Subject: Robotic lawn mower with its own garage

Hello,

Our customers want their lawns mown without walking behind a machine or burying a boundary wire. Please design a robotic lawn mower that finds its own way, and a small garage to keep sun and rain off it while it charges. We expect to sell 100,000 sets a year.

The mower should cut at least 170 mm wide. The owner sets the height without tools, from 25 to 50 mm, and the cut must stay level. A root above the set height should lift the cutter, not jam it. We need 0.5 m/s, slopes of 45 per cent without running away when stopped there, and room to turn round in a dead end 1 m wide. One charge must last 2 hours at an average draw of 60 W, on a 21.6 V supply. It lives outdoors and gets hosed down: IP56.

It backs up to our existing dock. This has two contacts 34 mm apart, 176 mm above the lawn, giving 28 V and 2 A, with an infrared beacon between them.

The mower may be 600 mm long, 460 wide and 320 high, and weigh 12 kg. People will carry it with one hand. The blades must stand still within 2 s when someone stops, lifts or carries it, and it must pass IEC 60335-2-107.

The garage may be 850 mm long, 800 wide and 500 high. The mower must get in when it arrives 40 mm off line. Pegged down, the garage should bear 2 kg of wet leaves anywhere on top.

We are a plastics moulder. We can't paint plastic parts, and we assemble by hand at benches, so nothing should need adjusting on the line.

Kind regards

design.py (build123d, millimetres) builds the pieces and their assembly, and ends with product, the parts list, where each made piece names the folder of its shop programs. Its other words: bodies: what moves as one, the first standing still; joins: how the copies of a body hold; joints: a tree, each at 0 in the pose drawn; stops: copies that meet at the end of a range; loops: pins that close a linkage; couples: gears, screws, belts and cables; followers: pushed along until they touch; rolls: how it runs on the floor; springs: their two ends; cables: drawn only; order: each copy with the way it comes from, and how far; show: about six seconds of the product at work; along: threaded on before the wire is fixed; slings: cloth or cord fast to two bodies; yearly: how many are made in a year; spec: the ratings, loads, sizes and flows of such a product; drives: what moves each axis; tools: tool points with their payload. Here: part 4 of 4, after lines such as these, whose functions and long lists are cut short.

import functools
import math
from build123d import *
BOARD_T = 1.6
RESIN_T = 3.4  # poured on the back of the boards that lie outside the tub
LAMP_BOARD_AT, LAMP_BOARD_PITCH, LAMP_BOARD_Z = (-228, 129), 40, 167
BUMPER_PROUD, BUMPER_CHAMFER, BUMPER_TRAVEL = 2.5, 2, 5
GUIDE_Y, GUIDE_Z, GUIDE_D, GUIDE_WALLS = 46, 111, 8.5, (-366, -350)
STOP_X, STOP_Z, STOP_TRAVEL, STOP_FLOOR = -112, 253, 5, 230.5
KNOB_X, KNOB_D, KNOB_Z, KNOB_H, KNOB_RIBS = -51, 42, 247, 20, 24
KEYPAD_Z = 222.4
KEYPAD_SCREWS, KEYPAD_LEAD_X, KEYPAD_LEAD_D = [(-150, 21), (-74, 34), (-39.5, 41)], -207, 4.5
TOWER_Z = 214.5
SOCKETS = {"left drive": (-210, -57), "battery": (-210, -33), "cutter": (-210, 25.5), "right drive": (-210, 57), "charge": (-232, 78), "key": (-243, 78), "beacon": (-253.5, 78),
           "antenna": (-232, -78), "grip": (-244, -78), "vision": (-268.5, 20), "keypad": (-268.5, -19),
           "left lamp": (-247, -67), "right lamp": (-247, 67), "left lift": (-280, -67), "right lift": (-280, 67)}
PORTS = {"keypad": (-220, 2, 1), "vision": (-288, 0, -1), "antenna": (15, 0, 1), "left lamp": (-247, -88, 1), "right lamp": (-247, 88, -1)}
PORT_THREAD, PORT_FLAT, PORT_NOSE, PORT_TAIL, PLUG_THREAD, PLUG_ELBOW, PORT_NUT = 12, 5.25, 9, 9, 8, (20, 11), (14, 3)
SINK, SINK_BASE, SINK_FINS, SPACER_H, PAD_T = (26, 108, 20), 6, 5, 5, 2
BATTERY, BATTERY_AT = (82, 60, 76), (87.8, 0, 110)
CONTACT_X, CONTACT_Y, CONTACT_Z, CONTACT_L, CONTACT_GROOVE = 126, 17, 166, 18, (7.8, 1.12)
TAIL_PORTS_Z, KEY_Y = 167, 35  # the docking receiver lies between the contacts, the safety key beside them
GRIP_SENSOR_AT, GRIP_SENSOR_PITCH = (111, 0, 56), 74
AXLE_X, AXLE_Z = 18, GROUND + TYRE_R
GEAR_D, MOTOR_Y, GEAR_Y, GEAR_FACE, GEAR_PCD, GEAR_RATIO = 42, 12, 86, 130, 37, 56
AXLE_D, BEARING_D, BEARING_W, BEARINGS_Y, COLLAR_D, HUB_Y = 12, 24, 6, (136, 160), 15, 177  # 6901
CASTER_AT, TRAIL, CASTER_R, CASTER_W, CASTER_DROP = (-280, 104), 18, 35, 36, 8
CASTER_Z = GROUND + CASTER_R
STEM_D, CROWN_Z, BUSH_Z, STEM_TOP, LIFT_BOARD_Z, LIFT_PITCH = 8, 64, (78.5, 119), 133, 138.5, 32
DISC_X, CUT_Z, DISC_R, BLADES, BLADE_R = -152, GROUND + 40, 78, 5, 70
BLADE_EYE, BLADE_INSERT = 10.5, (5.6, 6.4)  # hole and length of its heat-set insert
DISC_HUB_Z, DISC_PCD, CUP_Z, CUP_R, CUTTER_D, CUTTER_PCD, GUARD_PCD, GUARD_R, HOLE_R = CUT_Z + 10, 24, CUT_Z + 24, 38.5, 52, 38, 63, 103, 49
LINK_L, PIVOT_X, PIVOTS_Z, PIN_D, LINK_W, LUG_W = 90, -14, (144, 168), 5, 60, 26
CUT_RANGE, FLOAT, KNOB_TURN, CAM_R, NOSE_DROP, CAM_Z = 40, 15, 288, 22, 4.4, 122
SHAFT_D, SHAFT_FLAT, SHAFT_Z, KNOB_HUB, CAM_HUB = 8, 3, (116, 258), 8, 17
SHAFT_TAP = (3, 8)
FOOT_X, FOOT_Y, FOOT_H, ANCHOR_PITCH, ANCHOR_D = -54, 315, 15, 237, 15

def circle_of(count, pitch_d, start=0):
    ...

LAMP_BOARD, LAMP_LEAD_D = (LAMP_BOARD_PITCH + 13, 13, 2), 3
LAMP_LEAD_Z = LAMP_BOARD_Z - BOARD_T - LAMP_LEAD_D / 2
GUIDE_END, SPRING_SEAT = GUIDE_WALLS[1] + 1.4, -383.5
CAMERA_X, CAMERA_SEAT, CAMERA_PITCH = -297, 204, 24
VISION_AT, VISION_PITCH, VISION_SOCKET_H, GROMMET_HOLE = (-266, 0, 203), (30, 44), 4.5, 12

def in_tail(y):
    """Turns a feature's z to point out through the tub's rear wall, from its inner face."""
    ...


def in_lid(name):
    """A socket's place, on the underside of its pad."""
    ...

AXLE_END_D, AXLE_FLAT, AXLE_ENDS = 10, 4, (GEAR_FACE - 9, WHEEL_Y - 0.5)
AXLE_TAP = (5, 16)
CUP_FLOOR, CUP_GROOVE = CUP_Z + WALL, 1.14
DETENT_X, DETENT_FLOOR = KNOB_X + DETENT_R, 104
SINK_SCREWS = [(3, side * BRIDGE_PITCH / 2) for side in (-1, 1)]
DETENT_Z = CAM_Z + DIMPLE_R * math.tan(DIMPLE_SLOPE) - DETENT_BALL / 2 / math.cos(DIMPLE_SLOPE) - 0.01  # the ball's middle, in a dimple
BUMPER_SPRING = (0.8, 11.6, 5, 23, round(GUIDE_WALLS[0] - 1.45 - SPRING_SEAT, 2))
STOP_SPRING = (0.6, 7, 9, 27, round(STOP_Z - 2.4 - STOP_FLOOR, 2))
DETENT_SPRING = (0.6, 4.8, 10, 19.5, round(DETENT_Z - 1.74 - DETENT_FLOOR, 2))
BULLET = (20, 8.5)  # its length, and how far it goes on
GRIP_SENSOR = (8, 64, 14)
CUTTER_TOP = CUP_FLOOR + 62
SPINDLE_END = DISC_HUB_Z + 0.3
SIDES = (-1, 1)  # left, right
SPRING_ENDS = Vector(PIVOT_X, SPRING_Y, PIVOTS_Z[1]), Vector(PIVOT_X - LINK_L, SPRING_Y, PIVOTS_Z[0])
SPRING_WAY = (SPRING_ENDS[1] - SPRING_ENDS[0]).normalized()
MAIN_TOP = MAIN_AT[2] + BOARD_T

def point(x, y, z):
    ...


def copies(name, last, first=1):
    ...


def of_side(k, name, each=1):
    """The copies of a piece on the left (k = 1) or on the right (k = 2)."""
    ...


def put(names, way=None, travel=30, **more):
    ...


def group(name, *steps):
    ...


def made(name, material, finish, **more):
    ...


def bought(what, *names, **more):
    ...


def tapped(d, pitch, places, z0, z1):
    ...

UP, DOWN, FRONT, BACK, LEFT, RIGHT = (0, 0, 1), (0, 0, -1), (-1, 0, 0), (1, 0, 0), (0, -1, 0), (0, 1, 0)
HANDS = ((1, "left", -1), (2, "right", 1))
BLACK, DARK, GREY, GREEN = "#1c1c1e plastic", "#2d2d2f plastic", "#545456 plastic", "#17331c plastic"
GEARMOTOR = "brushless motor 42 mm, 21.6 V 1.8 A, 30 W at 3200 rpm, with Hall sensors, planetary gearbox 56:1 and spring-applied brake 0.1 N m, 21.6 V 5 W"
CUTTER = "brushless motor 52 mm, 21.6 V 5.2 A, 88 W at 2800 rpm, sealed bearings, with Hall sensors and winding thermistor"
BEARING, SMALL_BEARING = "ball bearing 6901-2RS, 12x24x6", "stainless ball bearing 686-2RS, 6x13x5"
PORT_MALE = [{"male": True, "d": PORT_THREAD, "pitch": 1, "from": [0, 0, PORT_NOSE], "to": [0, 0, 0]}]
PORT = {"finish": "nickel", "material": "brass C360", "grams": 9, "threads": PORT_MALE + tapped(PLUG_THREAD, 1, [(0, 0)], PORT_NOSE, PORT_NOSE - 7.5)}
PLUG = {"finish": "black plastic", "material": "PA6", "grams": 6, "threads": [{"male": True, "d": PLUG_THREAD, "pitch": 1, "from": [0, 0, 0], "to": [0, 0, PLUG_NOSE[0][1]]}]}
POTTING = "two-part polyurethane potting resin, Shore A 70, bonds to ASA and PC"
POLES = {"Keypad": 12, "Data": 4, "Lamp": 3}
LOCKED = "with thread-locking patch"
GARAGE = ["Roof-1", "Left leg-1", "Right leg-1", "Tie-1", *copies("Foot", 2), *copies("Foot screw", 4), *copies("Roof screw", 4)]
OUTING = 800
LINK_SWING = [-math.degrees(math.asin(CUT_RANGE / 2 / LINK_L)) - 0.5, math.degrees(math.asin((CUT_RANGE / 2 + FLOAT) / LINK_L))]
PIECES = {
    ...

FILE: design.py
    # the gaskets' foam is closed-cell EPDM
    **made("Camera gasket", "foam", "black rubber"), **made("Hatch gasket", "foam", "black rubber"), **made("Hatch", "PA6-GF30", BLACK), **made("Charging contact", "brass C260", "nickel"),
    **made("Axle housing", "aluminium A380", "black paint"), **made("Axle", "stainless steel 303", "stainless steel", threads=tapped(5, 0.8, [(0, 0)], AXLE_ENDS[1], AXLE_ENDS[1] - AXLE_TAP[1])),
    **made("Wheel hub", "aluminium A380", "aluminium"), **made("Wheel", "PP-GF30", DARK), **made("Tyre", "TPE", "#232325 rubber"),
    **made("Trim ring", "ASA", GREY), **made("Hub cap", "ASA", DARK),
    **made("Fork", "PA6-GF30", BLACK), **made("Caster shell", "PA6-GF30", BLACK), **made("Bush", "phosphor bronze", "bronze"), **made("Stem cap", "PC-ABS", BLACK),
    **made("Stem", "stainless steel 304", "stainless steel"), **made("Caster pin", "stainless steel 304", "stainless steel"),
    **made("Bracket", "PA6-GF30", DARK), **made("Link", "PA6-GF30", DARK), **made("Link pin", "stainless steel 304", "stainless steel"),
    **made("Cam", "acetal (POM)", "white plastic"), **made("Knob shaft", "stainless steel 303", "stainless steel", threads=tapped(3, 0.5, [(0, 0)], SHAFT_Z[1], SHAFT_Z[1] - SHAFT_TAP[1])),
    **made("Cup", "PA6-GF30", DARK), **made("Bellows", "rubber EPDM", "black rubber"), **made("Guard", "PP", BLACK),
    **made("Disc hub", "aluminium A380", "aluminium"), **made("Disc", "PA6-GF30", DARK), **made("Blade", "stainless steel 420", "stainless steel"),
    **{name: spec for spring in ("Bumper", "Stop", "Detent", "Deck") for name, spec in made(f"{spring} spring", "stainless steel 304", "stainless steel").items()},
    **{name: spec for board in ("Main", "Keypad", "Lamp", "Lift") for name, spec in made(f"{board} board", "FR4", "green").items()},
    **made("Roof", "ASA", "#949496 plastic"), **made("Left leg", "PP-GF30", GREY), **made("Right leg", "PP-GF30", GREY), **made("Foot", "PP-GF30", GREY),
    **made("Tie", "aluminium 6063-T6", "aluminium"), **made("Battery pad", "foam", "black rubber"), **made("Thermal pad", "silicone", "grey rubber"),
    **made("Heat sink", "aluminium 6063-T6", "aluminium", threads=tapped(3, 0.5, SINK_SCREWS, 0, SINK_BASE)),
    **bought("DRV8432 motor bridge chip, 50 V 7 A, 1.5 W", "Bridge", finish="black plastic", material="PPS-GF40", grams=2),
    **bought("nylon spacer 3.2 x 6 x 5", "Sink spacer", finish="white plastic", material="PA6", grams=0.1), **bought(f"ISO7380 M3x12 {LOCKED}", "Sink screw", finish="stainless steel"),
    **bought(GEARMOTOR, "Drive stator", finish="blackened steel", material="steel", grams=450),
    **bought(GEARMOTOR, "Drive rotor", finish="steel", material="steel", grams=110),
    **bought(GEARMOTOR, "Gear case", finish="steel", material="steel", grams=240, threads=tapped(3, 0.5, circle_of(4, GEAR_PCD, 45), GEAR_FACE, GEAR_FACE - 7)),
    **bought(GEARMOTOR, "Planet carrier", finish="steel", material="steel", grams=170),
    **bought(CUTTER, "Cutter stator", finish="aluminium", material="steel", grams=440, threads=tapped(4, 0.7, circle_of(6, CUTTER_PCD), CUP_FLOOR, CUP_FLOOR + 7)),
    **bought(CUTTER, "Cutter rotor", finish="steel", material="steel", grams=190, threads=tapped(4, 0.7, [(0, 0)], SPINDLE_END, SPINDLE_END + 11)),
    **bought("Li-ion battery pack 6S2P, 21.6 V 6.1 Ah, with protection board, fuse and thermistor", "Battery", finish="#2a4f8f plastic", material="PC-ABS", grams=900),
    **bought("stereo camera module with fill lamp, 5 V 1.5 W", "Cameras", finish="black plastic", material="PC", grams=28),
    **bought("vision computer module with Wi-Fi and Bluetooth, 5 V 4 W", "Vision computer", finish="aluminium", material="aluminium", grams=45),
    **bought("sealed RTK satellite antenna with receiver, 5 V 0.5 W", "Antenna", finish="grey plastic", material="PC", grams=60),
    **bought("sealed two-eyed infrared receiver for a dock's beacon, M12x1 with O-ring, 3.3 V 0.01 W", "Docking receiver", finish="black plastic", material="PC", grams=5, threads=PORT_MALE),
    **bought("capacitive touch sensor module, 3.3 V 0.01 W, open drain, low while untouched", "Grip sensor", finish="black plastic", material="PC", grams=9),
    **{f"{use} socket": {"bought": f"IP67 M8 panel socket, {poles}-pole, rear mounting M12x1, with O-ring and lead", **PORT} for use, poles in {**POLES, "Key": 2}.items()},
    **{f"{use} plug": {"bought": f"IP67 M8 angled plug, {poles}-pole, moulded onto its lead", **PLUG} for use, poles in POLES.items()},
    **bought("IP67 M8 shorting plug, 2-pole, with finger grip", "Safety key", **PLUG),
    **bought("panel nut M12x1, 14 across flats, 3 high", "Socket nut", "Tail nut", finish="nickel", material="brass C360", grams=1.5, threads=tapped(PORT_THREAD, 1, [(0, 0)], 0, PORT_NUT[1])),
    **bought("insulated bullet receptacle 4 mm, crimped onto its lead", "Contact terminal", finish="red plastic", material="brass C260", grams=1),
    **bought(POTTING, "Keypad resin", finish="black plastic", material="resin", grams=40),
    **bought(POTTING, "Lamp resin", finish="black plastic", material="resin", grams=2.5),
    **bought("flanged polymer plain bearing 5x7x11, flange 11x1", "Link bush", finish="grey plastic", material="PA6-GF30", grams=0.4),
    **bought(SMALL_BEARING, "Caster outer ring", finish="stainless steel", material="stainless steel 420", grams=2),
    **bought(SMALL_BEARING, "Caster inner ring", finish="stainless steel", material="stainless steel 420", grams=0.8),
    **bought("shim ring 6.1x8x1", "Caster spacer", finish="stainless steel", material="stainless steel 304", grams=0.2),
    **bought("brass heat-set insert M4x6.4, 6.3 over the knurl, for a 5.6 hole", "Blade insert", finish="brass", material="brass C360", grams=0.6, threads=tapped(4, 0.7, [(0, 0)], 0, -BLADE_INSERT[1])),
    **bought("rubber grommet for a 12 mm hole, threaded on the camera's lead", "Camera grommet", finish="black rubber", material="rubber EPDM", grams=1),
    **bought("bond-in ePTFE vent plug 12 mm, high airflow, 4 l/min at 70 mbar", "Vent", finish="grey plastic", material="PA6", grams=1),
    **bought("radial shaft seal 15x24x5", "Shaft seal", finish="black rubber", material="rubber NBR", grams=3),
    **bought(f"mower blade shoulder screw M4x6, shoulder 6x1.2, {LOCKED}", "Blade screw", finish="stainless steel", material="stainless steel 304", grams=2,
             threads=[{"male": True, "d": 4, "pitch": 0.7, "from": [0, 0, 0], "to": [0, 0, -6]}]),
    **bought("washer DIN 9021 M3", "Stop washer", finish="stainless steel", material="stainless steel 304", grams=0.4),
    **bought("washer DIN 9021 M4", "Bumper washer", "Spindle washer", finish="stainless steel", material="stainless steel 304", grams=0.8),
    **bought("washer DIN 9021 M5", "Axle washer", finish="stainless steel", material="stainless steel 304", grams=1.5),
    **bought(BEARING, "Bearing outer ring", finish="steel", material="bearing steel 100Cr6", grams=8),
    **bought(BEARING, "Bearing inner ring", finish="steel", material="bearing steel 100Cr6", grams=3),
    **bought("bonded sealing washer 3.1x6.4x1, NBR", "Gear screw seal", "Cover screw seal", finish="black rubber", material="rubber NBR", grams=0.1), **bought("BALL 5", "Detent ball"),
    **bought("MAGNET 6x3", "Lift magnet", "Stop magnet"), **bought("MAGNET 8x10", "Bumper magnet"), **bought("INSERT M3x4", "Camera insert"), **bought("ISO4032 M2.5", "Rain nut", finish="stainless steel"),
    **bought("ORING 50x2", "Drive O-ring"), **bought("ORING 45x2", "Camera O-ring"), **bought("ORING 5.6x1.5", "Shaft O-ring"),
    **bought("ORING 45x1.5", "Cutter O-ring"), **bought("ORING 17x2", "Stem O-ring"), **bought("ORING 4x1.5", "Contact O-ring"),
    **bought("DIN6799 4", "Link clip"), **bought("DIN6799 5", "Caster clip", finish="stainless steel"), **bought("DIN6799 5", "Shaft clip"), **bought("DIN6799 7", "Stem clip"),
    **bought("circlip DIN 471 12x1", "Axle clip", finish="blackened steel", material="spring steel", grams=0.4, flexible=True),
    **bought("TAPPING 2.9x8", "Lamp screw", "Keypad screw", "Grip sensor screw", finish="stainless steel"), **bought("TAPPING 2.9x13", "Cover screw", finish="stainless steel"),
    **bought("TAPPING 2.9x9.5", "Antenna screw", "Main board screw", "Trim screw", "Lift board screw", "Bezel screw", "Spine screw", "Stop screw", "Camera screw", finish="stainless steel"),
    **bought("TAPPING 3.5x13", "Hatch screw", finish="stainless steel"), **bought("TAPPING 3.5x16", "Lid screw", "Guard screw", finish="stainless steel"),
    **bought("TAPPING 3.5x19", "Tail screw", finish="stainless steel"), **bought("TAPPING 4.2x13", "Bracket screw", "Bumper screw", finish="stainless steel"),
    **bought("TAPPING 4.2x16", "Drive screw", "Skirt screw", "Shell screw", "Roof screw", finish="stainless steel"), **bought("TAPPING 4.2x19", "Foot screw", finish="stainless steel"),
    **bought(f"ISO4762 M3x8 {LOCKED}", "Gear screw", finish="stainless steel"), **bought("ISO4762 M3x55", "Rear module screw", finish="stainless steel"),
    **bought("ISO7380 M3x8", "Front module screw", "Knob screw", finish="stainless steel"), **bought(f"ISO7380 M4x8 {LOCKED}", "Cutter screw", finish="stainless steel"),
    **bought(f"ISO7380 M4x10 {LOCKED}", "Wheel screw", "Disc screw", "Spindle screw", finish="stainless steel"),
    **bought(f"ISO7380 M5x12 {LOCKED}", "Axle screw", finish="stainless steel"),
}

BODIES = {"chassis": ["Tub-1"]}
# Stems, bronze bushes, contacts and rain pins are knurled. The threaded inserts are set hot, and the pads are self-adhesive
JOINS = [["Knob cap-1", "Knob-1", "press"], ["Status window-1", "Spine-1", "glue"], ["Camera window-1", "Camera cover-1", "glue"], ["Vent-1", "Lid-1", "glue"],
         ["Battery pad-1", "Hatch-1", "glue"], *([name, "Main board-1", "solder"] for name in copies("Bridge", 3)), *([name, "Heat sink-1", "glue"] for name in copies("Thermal pad", 3)),
         ["Left lens-1", "Left bezel-1", "glue"], ["Right lens-1", "Right bezel-1", "glue"], *(["Keypad resin-1", name, "glue"] for name in ("Keypad board-1", "Spine-1")),
         *([name, f"Link-{k}", "press"] for k in (1, 2) for name in of_side(k, "Link bush", 4)),
         *([name, holder, "press"] for k, holder in ((1, "Bracket-1"), (2, "Cup-1")) for name in of_side(k, "Link pin", 2)),
         *([name, "Tub-1", "press"] for name in copies("Bush", 4) + copies("Charging contact", 2)), *([name, "Spine-1", "press"] for name in copies("Camera insert", 4) + copies("Rain pin", 2)),
         *([name, "Disc-1", "press"] for name in copies("Blade insert", BLADES)), *([name, "Skirt-1", "stake"] for name in copies("Side strip", 2)),
         *([name, "Bumper-1", "glue"] for name in copies("Bumper magnet", 2)), *([name, "Stop button-1", "glue"] for name in copies("Stop magnet", 2))]
JOINTS, COUPLES, DRIVES, STOPS, ORDER = [], [], [], [], [put("Tub-1")]

for k, hand, side in HANDS:
    BODIES[f"{hand} wheel"] = [f"{name}-{k}" for name in ("Axle", "Axle clip", "Planet carrier", "Wheel hub", "Axle washer", "Axle screw", "Wheel", "Tyre", "Trim ring", "Hub cap")]
    BODIES[f"{hand} wheel"] += of_side(k, "Bearing inner ring", 2) + of_side(k, "Wheel screw", 3) + of_side(k, "Trim screw", 3)
    BODIES[f"{hand} rotor"] = [f"Drive rotor-{k}"]
    BODIES[f"{hand} fork"] = [f"{name}-{k}" for name in ("Fork", "Stem", "Stem clip", "Lift magnet", "Caster pin", "Caster clip")] + of_side(k, "Caster inner ring", 2) + of_side(k, "Caster spacer", 2)
    BODIES[f"{hand} caster wheel"] = of_side(k, "Caster shell", 2) + of_side(k, "Caster outer ring", 2)
    JOINS += [[f"Tyre-{k}", f"Wheel-{k}", "overmould"], [f"Hub cap-{k}", f"Wheel-{k}", "snap"], [f"Shaft seal-{k}", f"Axle housing-{k}", "press"],
              [f"Stem-{k}", f"Fork-{k}", "press"], [f"Lift magnet-{k}", f"Stem-{k}", "glue"], [*of_side(k, "Caster shell", 2), "weld"],
              *([f"Lamp resin-{k}", name, "glue"] for name in (f"Lamp board-{k}", f"{hand.title()} lens-1")), [f"Contact terminal-{k}", f"Charging contact-{k}", "press"],
              *([name, shell, "press"] for name, shell in zip(of_side(k, "Caster outer ring", 2), of_side(k, "Caster shell", 2))),
              *([name, f"Axle housing-{k}", "press"] for name in of_side(k, "Bearing outer ring", 2)), *([name, f"Axle-{k}", "press"] for name in of_side(k, "Bearing inner ring", 2))]
    JOINTS += [
        {"name": f"{hand} drive", "type": "hinge", "on": "chassis", "moves": f"{hand} wheel", "at": point(AXLE_X, side * BEARINGS_Y[1], AXLE_Z), "axis": LEFT},
        {"name": f"{hand} motor", "type": "hinge", "on": "chassis", "moves": f"{hand} rotor", "at": point(AXLE_X, side * (MOTOR_Y + GEAR_Y) / 2, AXLE_Z), "axis": LEFT},
        {"name": f"{hand} caster", "type": "turn-slide", "on": "chassis", "moves": f"{hand} fork", "at": point(CASTER_AT[0], side * CASTER_AT[1], sum(BUSH_Z) / 2), "axis": UP,
         "range": {"slide": [-CASTER_DROP, 0], "turn": [-180, 180]}, "lifted": True, "holds_by": "load"},
        {"name": f"{hand} caster roll", "type": "hinge", "on": f"{hand} fork", "moves": f"{hand} caster wheel", "at": point(CASTER_AT[0] + TRAIL, side * CASTER_AT[1], CASTER_Z), "axis": LEFT}]
    COUPLES.append({"follows": f"{hand} motor", "drive": f"{hand} drive", "ratio": GEAR_RATIO, "between": [f"Drive rotor-{k}", f"Planet carrier-{k}"], "unit": True})
    # 30 W at 3200 rpm is 0.09 N m; through 56:1 at 73 % that is 3.6 N m at 57 rpm, or 0.57 m/s
    DRIVES.append({"joint": f"{hand} drive", "by": [f"Drive stator-{k}", f"Drive rotor-{k}"], "rated": 3.6, "peak": 6, "speed": 342})

BODIES |= {
    "knob": ["Cam-1", "Knob shaft-1", "Shaft clip-1", "Shaft O-ring-1", "Knob-1", "Knob screw-1", "Knob cap-1"], "ball": ["Detent ball-1"],
    "lower link": ["Link-1", *copies("Link bush", 4)], "upper link": ["Link-2", *copies("Link bush", 8, 5)],
    "deck": ["Cup-1", "Bellows-1", "Cutter O-ring-1", "Cutter stator-1", "Guard-1", *copies("Cutter screw", 6), *copies("Guard screw", 4),
             *copies("Link pin", 4, 3), *copies("Link clip", 4, 3)],
    "disc": ["Cutter rotor-1", "Disc hub-1", "Spindle washer-1", "Spindle screw-1", "Disc-1", *copies("Disc screw", 3), *copies("Blade insert", BLADES), *copies("Blade screw", BLADES)],
    **{f"blade {k}": [f"Blade-{k}"] for k in range(1, BLADES + 1)},
    "bumper": ["Bumper-1", *copies("Bumper washer", 2), *copies("Bumper screw", 2), *copies("Bumper magnet", 2)],
    "stop button": ["Stop button-1", *copies("Stop magnet", 2), *copies("Stop washer", 2), *copies("Stop screw", 2)], "garage": GARAGE}
JOINTS += [
    {"name": "height", "type": "hinge", "on": "chassis", "moves": "knob", "at": point(KNOB_X, 0, TOWER_Z), "axis": DOWN, "range": [-KNOB_TURN / 2, KNOB_TURN / 2], "holds_by": ["Detent ball-1", "Cam-1"]},
    {"name": "detent", "type": "slide", "on": "chassis", "moves": "ball", "at": point(DETENT_X, 0, DETENT_Z), "axis": UP, "range": [-1, 0.1]},
    {"name": "float", "type": "hinge", "on": "chassis", "moves": "lower link", "at": point(PIVOT_X, 0, PIVOTS_Z[0]), "axis": RIGHT, "range": LINK_SWING},
    {"name": "upper pivot", "type": "hinge", "on": "chassis", "moves": "upper link", "at": point(PIVOT_X, 0, PIVOTS_Z[1]), "axis": RIGHT},
    {"name": "deck pivot", "type": "hinge", "on": "lower link", "moves": "deck", "at": point(PIVOT_X - LINK_L, 0, PIVOTS_Z[0]), "axis": RIGHT},
    {"name": "spindle", "type": "hinge", "on": "deck", "moves": "disc", "at": point(DISC_X, 0, CUP_FLOOR + 30), "axis": UP},
    *({"name": f"blade swing {k}", "type": "hinge", "on": "disc", "moves": f"blade {k}", "at": point(DISC_X + x, y, CUT_Z), "axis": UP, "holds_by": "load"}
      for k, (x, y) in enumerate(circle_of(BLADES, 2 * BLADE_R), 1)),
    {"name": "bump", "type": "slide", "on": "chassis", "moves": "bumper", "at": point(GUIDE_WALLS[0], 0, GUIDE_Z), "axis": BACK, "range": [0, BUMPER_TRAVEL]},
    {"name": "stop", "type": "slide", "on": "chassis", "moves": "stop button", "at": point(STOP_X, 0, STOP_FLOOR), "axis": DOWN, "range": [0, STOP_TRAVEL]},
    {"name": "garage", "type": "slide", "on": "chassis", "moves": "garage", "at": [FOOT_X, 0, FOOT_H], "axis": BACK, "range": [0, OUTING], "loose": True}]
# 88 W at 2800 rpm
DRIVES.append({"joint": "spindle", "by": ["Cutter stator-1", "Cutter rotor-1"], "rated": 0.3, "peak": 0.45, "speed": 16800})
STOPS += [{"joint": "height", "at": way * KNOB_TURN / 2, "between": ["Cam-1", "Bracket-1"]} for way in SIDES]
STOPS += [{"joint": "bump", "at": 0, "between": ["Bumper washer-1", "Skirt-1"]}, {"joint": "bump", "at": BUMPER_TRAVEL, "between": ["Bumper-1", "Skirt-1"]},
          {"joint": "stop", "at": 0, "between": ["Stop washer-1", "Spine-1"]}, {"joint": "stop", "at": STOP_TRAVEL, "between": ["Stop button-1", "Spine-1"]}]

# tub and cutter
ORDER += [
    put(["Bush-1", "Bush-3"], DOWN), put(["Bush-2", "Bush-4"], UP), put("Grip sensor-1", UP, 140), put(copies("Grip sensor screw", 2), UP),
    put(copies("Contact O-ring", 2), BACK), put(copies("Charging contact", 2), BACK), put(copies("Contact terminal", 2), FRONT, 15), put(["Docking receiver-1", "Key socket-1"], FRONT, 15),
    put(copies("Tail nut", 2), BACK), put("Bellows-1", DOWN, 70),
    *(group(f"link {k}", put(f"Link-{k}"), put(of_side(k, "Link bush", 4)[::2], LEFT), put(of_side(k, "Link bush", 4)[1::2], RIGHT)) for k in (1, 2)),
    group("cutter", put("Cup-1"), put("Cutter O-ring-1", UP, 130), put(["Cutter stator-1", "Cutter rotor-1"], UP, 130), put(copies("Cutter screw", 6), DOWN)),
    group("lift", put("Bracket-1"), put("Detent spring-1", UP), put("Detent ball-1", UP), put("Cam-1", UP, 60), put("Knob shaft-1", UP, 60), put("Shaft clip-1", FRONT, 50),
          put("Shaft O-ring-1", UP, 60), put("@link 1", UP, 130), put("@link 2", UP, 110), put("@cutter", FRONT, 40), put(copies("Link pin", 4), RIGHT, 80), put(copies("Link clip", 4), UP, 10)),
    put("@lift", UP, 140), put(copies("Bracket screw", 5), UP), put("Deck spring-1", LEFT, 15)]
# drives and casters
for k, hand, side in HANDS:
    out, inward = (0, side, 0), (0, -side, 0)
    inner, outer = ([f"Bearing outer ring-{n}", f"Bearing inner ring-{n}"] for n in (2 * k - 1, 2 * k))
    # The axle stands on its wheel end while each bearing is pressed on, by a sleeve that bears on both rings; the seal goes in last, over the collar's lead-in
    ORDER += [
        group(f"{hand} axle", put(f"Axle-{k}"), put(outer, inward, 60)),
        group(f"{hand} drive", put(f"Axle housing-{k}"), put(f"@{hand} axle", out, 70), put(inner, inward, 80), put(f"Shaft seal-{k}", out),
              put(f"Axle clip-{k}", inward, 80), put([f"{name}-{k}" for name in ("Drive stator", "Drive rotor", "Gear case", "Planet carrier")], inward, 80),
              put(of_side(k, "Gear screw seal", 4), out), put(of_side(k, "Gear screw", 4), out), put(f"Drive O-ring-{k}", inward, 80)),
        put(f"@{hand} drive", out, 90), put(of_side(k, "Drive screw", 4), out), put(f"Wheel hub-{k}", out), put(f"Axle washer-{k}", out), put(f"Axle screw-{k}", out),
        group(f"{hand} caster wheel", put(f"Caster shell-{2 * k - 1}"), put(f"Caster shell-{2 * k}", RIGHT),
              *(put([f"Caster outer ring-{n}", f"Caster inner ring-{n}"], way) for n, way in ((2 * k - 1, LEFT), (2 * k, RIGHT)))),
        group(f"{hand} caster", put(f"Fork-{k}"), put(f"Stem-{k}", DOWN, 80), put(f"@{hand} caster wheel", DOWN, 60), put(of_side(k, "Caster spacer", 2), DOWN, 45),
              put(f"Caster pin-{k}", RIGHT, 60), put(f"Caster clip-{k}", UP, 12)),
        put(f"@{hand} caster", DOWN, 70), put(f"Stem clip-{k}", RIGHT, 10), put(f"Lift magnet-{k}", UP), put(f"Stem O-ring-{k}", UP), put(f"Stem cap-{k}", UP),
        put(f"Lift board-{k}", UP), put(of_side(k, "Lift board screw", 2), UP)]
# electronics, lid, skirt
ORDER += [
    group("sink", put("Heat sink-1"), put(copies("Thermal pad", 3), DOWN)),
    group("main board", put("Main board-1"), put(copies("Bridge", 3) + copies("Sink spacer", 2), UP), put("@sink", UP), put(copies("Sink screw", 2), DOWN)),
    put("@main board", UP, 60), put(copies("Main board screw", 4), UP), put("Lid seal-1", UP, 150),
    group("lid", put("Lid-1"), put(["Keypad socket-1", *copies("Data socket", 2), *copies("Lamp socket", 2)], DOWN), put([*copies("Socket nut", len(PORTS)), "Vent-1"], UP),
          put("Antenna-1", UP), put(copies("Antenna screw", 2), UP), put("Data plug-2", UP)),
    put("@lid", UP, 150), put(copies("Lid screw", 14), UP),
    group("bumper", put("Bumper-1"), put(copies("Bumper magnet", 2) + copies("Bumper spring", 2), BACK, 50)),
    group("skirt", put("Skirt-1"), *(put(f"Side strip-{k}", (0, side, 0)) for k, _, side in HANDS),
          put("@bumper", FRONT, 100), put(copies("Bumper washer", 2), BACK), put(copies("Bumper screw", 2), BACK)),
    put("@skirt", DOWN, 170), put(copies("Skirt screw", 4), DOWN, 80)]
# top
ORDER += [group(f"{hand} lamp", put(f"{hand.title()} bezel-1"), put(f"{hand.title()} lens-1", DOWN, 50), put(f"Lamp board-{k}", DOWN), put(of_side(k, "Lamp screw", 2), DOWN),
                put(f"Lamp resin-{k}", in_place="poured")) for k, hand, _ in HANDS]
ORDER += [
    group("stop button", put("Stop button-1"), put([*copies("Stop magnet", 2), "Stop spring-1"], DOWN)),
    group("spine", put("Spine-1"), put([*copies("Camera insert", 4), *copies("Rain pin", 2), "Status window-1"], UP, 60), put("@stop button", UP), put(copies("Stop washer", 2), DOWN),
          put(copies("Stop screw", 2), DOWN), put(copies("Key", 4), DOWN), put("Keypad board-1", DOWN), put(copies("Keypad screw", 6) + copies("Rain nut", 2), DOWN), put("Keypad resin-1", in_place="poured")),
    group("top", put("Shell-1"), put(["@left lamp", "@right lamp"], UP, 60), put(copies("Bezel screw", 4), DOWN), put("@spine", UP, 80), put(copies("Spine screw", 8), DOWN)),
    put(["Keypad plug-1", *copies("Lamp plug", 2)], UP), put("@top", UP, 160), put(copies("Shell screw", 6), DOWN, 110), put(copies("Tail screw", 2), DOWN),
    put("Knob-1", UP), put("Knob screw-1", UP), put("Knob cap-1", UP),
    group("camera", put("Camera base-1"), put(["Cameras-1", "Vision computer-1"], UP), put(copies("Camera screw", 6), UP), put("Camera grommet-1", DOWN),
          put("Camera gasket-1", UP, 50), put("Camera cover-1", UP, 50), put("Camera window-1", FRONT),
          put(copies("Cover screw seal", 2), DOWN), put(copies("Cover screw", 2), DOWN), put("Camera O-ring-1", DOWN)),
    put("Data plug-1", path=[[0, 0, 8], [12, 7, 0], [0, 0, 70]]), put("@camera", UP, 70), put(copies("Front module screw", 2) + copies("Rear module screw", 2), UP, 60)]
# wheels, disc, battery; each tyre is moulded onto its wheel and not pushed on
for k, hand, side in HANDS:
    out, inward = (0, side, 0), (0, -side, 0)
    ORDER += [group(f"{hand} wheel", put(f"Wheel-{k}"), put(f"Tyre-{k}", out, 60), put(f"Trim ring-{k}", out), put(of_side(k, "Trim screw", 3), inward, 50)),
              put(f"@{hand} wheel", out, 50), put(of_side(k, "Wheel screw", 3), out), put(f"Hub cap-{k}", out)]
ORDER += [
    put("Guard-1", DOWN, 60), put(copies("Guard screw", 4), DOWN), put("Disc hub-1", DOWN), put("Spindle washer-1", DOWN), put("Spindle screw-1", DOWN),
    group("disc", put("Disc-1"), put(copies("Blade insert", BLADES), DOWN), put(copies("Blade", BLADES), DOWN), put(copies("Blade screw", BLADES), DOWN)),
    put("@disc", DOWN, 50), put(copies("Disc screw", 3), DOWN), put("Battery-1", BACK, 100), put("Hatch gasket-1", BACK),
    group("hatch", put("Hatch-1"), put("Battery pad-1", FRONT)), put("@hatch", BACK), put(copies("Hatch screw", 4), BACK), put("Safety key-1", BACK)]
# garage
ORDER += [group(f"{hand} leg", put(f"Foot-{k}"), put(f"{hand.title()} leg-1", UP), put(of_side(k, "Foot screw", 2), DOWN)) for k, hand, _ in HANDS]
ORDER += [group("garage", put("@left leg"), put("Tie-1", RIGHT, 40), put("@right leg", RIGHT, 40), put("Roof-1", UP, 80),
                *(put(of_side(k, "Roof screw", 2), path=[[0, 0, -18], [0, -side * 60, 0]]) for k, _, side in HANDS)), put("@garage", UP, 300)]

def cable(d, *stations, finish="black rubber"):
    """A cable through stations of x, y, z. A station may add the way that the cable heads there, and a body other than the chassis."""
    points, through = [Vector(*s[:3]) for s in stations], []
    for k, (p, station) in enumerate(zip(points, stations)):
        words = {type(word): word for word in station[3:]}
        way = Vector(words[tuple]) if tuple in words else ((p - points[k - 1]).normalized() + (points[k + 1] - p).normalized()).normalized()
        through.append([words.get(str, "chassis"), point(*p), [round(v, 3) for v in way]])
    return {"d": d, "finish": finish, "through": through}


def from_socket(name, way=BACK, aside=0):
    x, y = SOCKETS[name]
    return x + aside, y - 1.5 * (name == "charge"), MAIN_TOP + (6 if way == UP else 3.5), way


def to_port(name):
    return *in_lid(name).position - Vector(0, 0, PORT_TAIL), UP


def to_tail(y):
    return *(in_tail(y) * Location((0, 0, -PORT_TAIL))).position, BACK


def from_plug(name):
    reach, z = PLUG_ELBOW
    return *(in_lid(name) * Location((reach, 0, PORT_NOSE + z))).position, (0, PORTS[name][2], 0)


# No lead passes through the tub or its lid: each ends in a socket there. The loops let lid, top, camera and battery be held clear while they are plugged.
WIRE_Z, CUTTER_LEAD_X = 2.2, DISC_X + 12
CABLES = [
    cable(6, from_socket("battery"), (-180, -43, 128), (-145, -51, 131), (-70, -52, 131), (-10, -50, 131, BACK), (8, -50, 149, UP), (8, -32, 168, RIGHT),
          (8, 2, 168, RIGHT), (8, 20, 150, DOWN), (26, 20, 132, BACK), (BATTERY_AT[0] - BATTERY[0] / 2, 20, 132, BACK)),
    # the cutter's lead leaves the motor behind its shaft, and its loop of 170 bends on 22 or more over the deck's whole travel
    cable(5, from_socket("cutter"), (-190, 25.5, 146, UP), (-190, 25.5, 157, UP), (-165, 13, 185, (0.89, -0.45, 0)), (CUTTER_LEAD_X, 0, 154, DOWN, "deck"), (CUTTER_LEAD_X, 0, CUTTER_TOP, DOWN, "deck")),
    cable(3, from_socket("vision", UP), (-268.5, 29, 137.6, RIGHT), (-268.5, 46, 137, RIGHT), (-278, 56, 135, FRONT), (-288, 46, 133, LEFT), (-288, 9, 131.5, LEFT), to_port("vision")),
    cable(4.2, from_plug("vision"), (-288, -38, 170, LEFT), (-275, -51, 171, BACK), (-262, -38, 172, RIGHT), (VISION_AT[0], -14, 172.5, RIGHT), (VISION_AT[0], 0, 186, UP),
          (VISION_AT[0], 0, VISION_AT[2] - VISION_SOCKET_H, UP)),
    cable(0.4, (CAMERA_X - 3.5, 0, 215, BACK), (VISION_AT[0] - 16, 0, 209, BACK), finish="orange plastic"),
    cable(KEYPAD_LEAD_D, from_socket("keypad", UP), (-268.5, -33, 142.6, LEFT), (-268.5, -47.5, 142.6, LEFT), (-255, -61, 142.6, BACK), (-233.5, -61, 141, BACK), (-220, -47.5, 139, RIGHT),
          (-220, -11.5, 135.5, RIGHT), to_port("keypad")),
    cable(KEYPAD_LEAD_D, from_plug("keypad"), (-220, 42, 178, RIGHT), (-216, 55.5, 191.5, UP), (-211, 42, 205, LEFT), (KEYPAD_LEAD_X, 14, 205, LEFT),
          (KEYPAD_LEAD_X, 0, KEYPAD_Z - RESIN_T, UP), (KEYPAD_LEAD_X, 0, KEYPAD_Z, UP)),
    cable(3, from_socket("antenna", LEFT), (-214, -96, 128, BACK), (-170, -94, 133), (-120, -74, 140), (-65, -56, 148), (2, -56.5, 160, BACK), (19, -39, 163, RIGHT), (15, -12, 166, RIGHT), to_port("antenna")),
    cable(4, from_plug("antenna"), (15, 28, 207, RIGHT), (27.5, 41, 206, BACK), (40, 28, 204, LEFT), (40, 21.5, 204, LEFT)),
    cable(2.5, from_socket("grip", LEFT), (-220, -102, 126, BACK), (-170, -100, 130), (-120, -80, 136), (-65, -61, 142), (0, -57, 150), (60, -50, 152), (95, -46, 152, BACK), (111, -44, 136, DOWN),
          (111, -42, 73, DOWN), (GRIP_SENSOR_AT[0], -GRIP_SENSOR[1] / 2, 63, RIGHT)),
    cable(2.5, from_socket("key", RIGHT), (-220, 102, 126, BACK), (-170, 100, 131), (-120, 80, 138), (-65, 62, 144), (0, 56, 152), (60, 42, 163), to_tail(KEY_Y)),
    cable(3, from_socket("beacon", RIGHT), (-226, 106, 129, BACK), (-170, 102, 136), (-120, 78, 143), (-65, 58, 149), (0, 50, 157), (60, 16, 169), to_tail(0))]
for k, hand, side in HANDS:
    out, inward, end_x, colour = (0, side, 0), (0, -side, 0), AXLE_X + 4 * side, "black rubber" if side < 0 else "red rubber"
    CABLES += [
        cable(5, from_socket(f"{hand} drive"), (-150, side * 61, 123), (-70, side * 59, 123), (-10, side * 55, 123), (end_x, side * 30, 123, inward),
              (end_x, side * MOTOR_Y, 123, inward), (end_x, side * (MOTOR_Y - 15), 108, DOWN), (end_x, side * MOTOR_Y, 93, out)),
        cable(2.4, from_socket("charge", RIGHT, -1.5 * side), (-214, 95 + 1.5 * side, 128, BACK), (-170, 92 + 1.6 * side, 131), (-120, 73 + 1.6 * side, 136), (-65, 56 + 1.6 * side, 140),
              (0, 49 + 2.4 * side, 147), (50, 19 + 12 * side, 157), (CONTACT_X - CONTACT_L + BULLET[1] - BULLET[0], side * CONTACT_Y, CONTACT_Z, BACK), finish=colour),
        cable(2.5, from_socket(f"{hand} lamp", UP), (-239.5, side * 67, 136, BACK), (-216, side * 67, 137, BACK), (-205.5, side * 77.5, 138, out), (-216, side * 88, 138, FRONT),
              (-239.5, side * 88, 138, FRONT), to_port(f"{hand} lamp")),
        cable(LAMP_LEAD_D, from_plug(f"{hand} lamp"), (-238, side * 59, 173, BACK), (-200, side * 63, 171, BACK), (-184, side * 80, 170, out), (-200, side * 97, 168, FRONT), (-213, side * 97, 166, FRONT),
              (LAMP_BOARD_AT[0], side * 112, LAMP_LEAD_Z, out), (LAMP_BOARD_AT[0], side * (LAMP_BOARD_AT[1] - 1), LAMP_LEAD_Z, out)),
        cable(2.5, from_socket(f"{hand} lift", UP), (CASTER_AT[0], side * 80, LIFT_BOARD_Z + BOARD_T + WIRE_Z, out), (CASTER_AT[0], side * (CASTER_AT[1] - 14), LIFT_BOARD_Z + BOARD_T + WIRE_Z, out))]

product = {
    "name": "Robotic lawn mower with garage",
    "yearly": 100000,
    "pieces": PIECES,
    "bodies": BODIES,
    "joins": JOINS,
    "joints": JOINTS,
    "stops": STOPS,
    "loops": [{"between": ["upper link", "deck"], "at": point(PIVOT_X - LINK_L, 0, PIVOTS_Z[1]), "axis": RIGHT}],
    "couples": COUPLES,
    "followers": [{"joint": "float", "between": ["Link-1", "Cam-1"], "toward": -1}, {"joint": "detent", "between": ["Detent ball-1", "Cam-1"], "toward": 1}],
    "drives": DRIVES,
    "rolls": {"along": FRONT, "wheels": [*([f"{hand} drive", f"Tyre-{k}"] for k, hand, _ in HANDS), *([f"{hand} caster roll", *of_side(k, "Caster shell", 2)] for k, hand, _ in HANDS)]},
    "slings": [["Bellows-1", "chassis", "deck"]],
    "springs": [
        *({"copy": f"Bumper spring-{k}", "from": ["bumper", point(SPRING_SEAT, side * GUIDE_Y, GUIDE_Z)],
           "to": ["chassis", point(SPRING_SEAT + BUMPER_SPRING[4], side * GUIDE_Y, GUIDE_Z)]} for k, _, side in HANDS),
        {"copy": "Stop spring-1", "from": ["chassis", point(STOP_X, 0, STOP_FLOOR)], "to": ["stop button", point(STOP_X, 0, STOP_FLOOR + STOP_SPRING[4])]},
        {"copy": "Detent spring-1", "from": ["chassis", point(DETENT_X, 0, DETENT_FLOOR)], "to": ["ball", point(DETENT_X, 0, DETENT_FLOOR + DETENT_SPRING[4])]},
        {"copy": "Deck spring-1", "from": ["chassis", point(*SPRING_ENDS[0] + SPRING_WAY * 2)], "to": ["deck", point(*SPRING_ENDS[1] - SPRING_WAY * 2)]}],
    # Rails: 21.6 V 9.7 A (14.8 peak) from the battery, behind a 15 A fuse and a main switch that is open without the safety key; 28 V 2 A from the dock's contacts,
    #   through the charger; and on the main board 12 V 0.1 A for the bridges' gates, 5 V 1.5 A for vision, antenna, lamps and the motors' Hall sensors,
    #   3.3 V 0.2 A for controller and sensors.
    # Each wheel motor (1.8 A, 3 peak) and the cutter (5.2 A, 7.8 peak) has a 7 A bridge (12 peak), and one cable for its three phases and three Hall sensors.
    #   A wheel motor's also feeds its brake. The cutter's also carries its thermistor: the controller drives more slowly from 80 C, and rests it at 100 C.
    # Either stop sensor (keypad cable) clears a latch that shuts off all three bridges and both brakes' coils until the start key is pressed. Either lift sensor, the grip sensor
    #   (their own cables) or the tilt sensor clears a second one, for the cutter. An open lead does the same. A bridge that is off has its motor shorted,
    #   which stops the disc in 1.3 s and brakes the wheels; none of this needs the controller.
    # The stop and lift sensors switch on above 20.5 mT and off below 9 mT: the stop magnets give 7 and 29, the lift magnets 52 and 5. All boards are lacquered
    # The bump sensors, whose field swings by 7 mT, and the tilt sensor lie on the main board; keys and rain pins reach it by the keypad cable, the cameras
    #   by the vision cable, and the docking receiver by its own.
    "cables": CABLES,
    "order": ORDER,
    "show": [{"move": {"height": -KNOB_TURN / 2}, "seconds": 0.7}, {"move": {"height": KNOB_TURN / 4}, "seconds": 0.8},
             {"move": {"roll": OUTING, "garage": OUTING, "spindle": -3600}, "seconds": 2.6, "steady": True}, {"move": {"bump": BUMPER_TRAVEL}, "seconds": 0.2},
             {"move": {"roll": OUTING - 200, "garage": OUTING - 200, "spindle": -5040, "bump": 0, "left caster.turn": 180, "right caster.turn": -180}, "seconds": 1.2},
             {"move": {"stop": STOP_TRAVEL}, "seconds": 0.3}, {"move": {"stop": 0}, "seconds": 0.3}],
    "tools": [{"on": "Disc-1", "at": point(DISC_X, 0, CUT_Z), "payload_kg": 0}],
    # the mower's 10.8 kg and the garage's 2.7 kg
    "spec": {"grams": 13500, "size": [None, 709, 441], "volts": 21.6, "watts": 60, "run_hours": 2, "ip": 56},
}
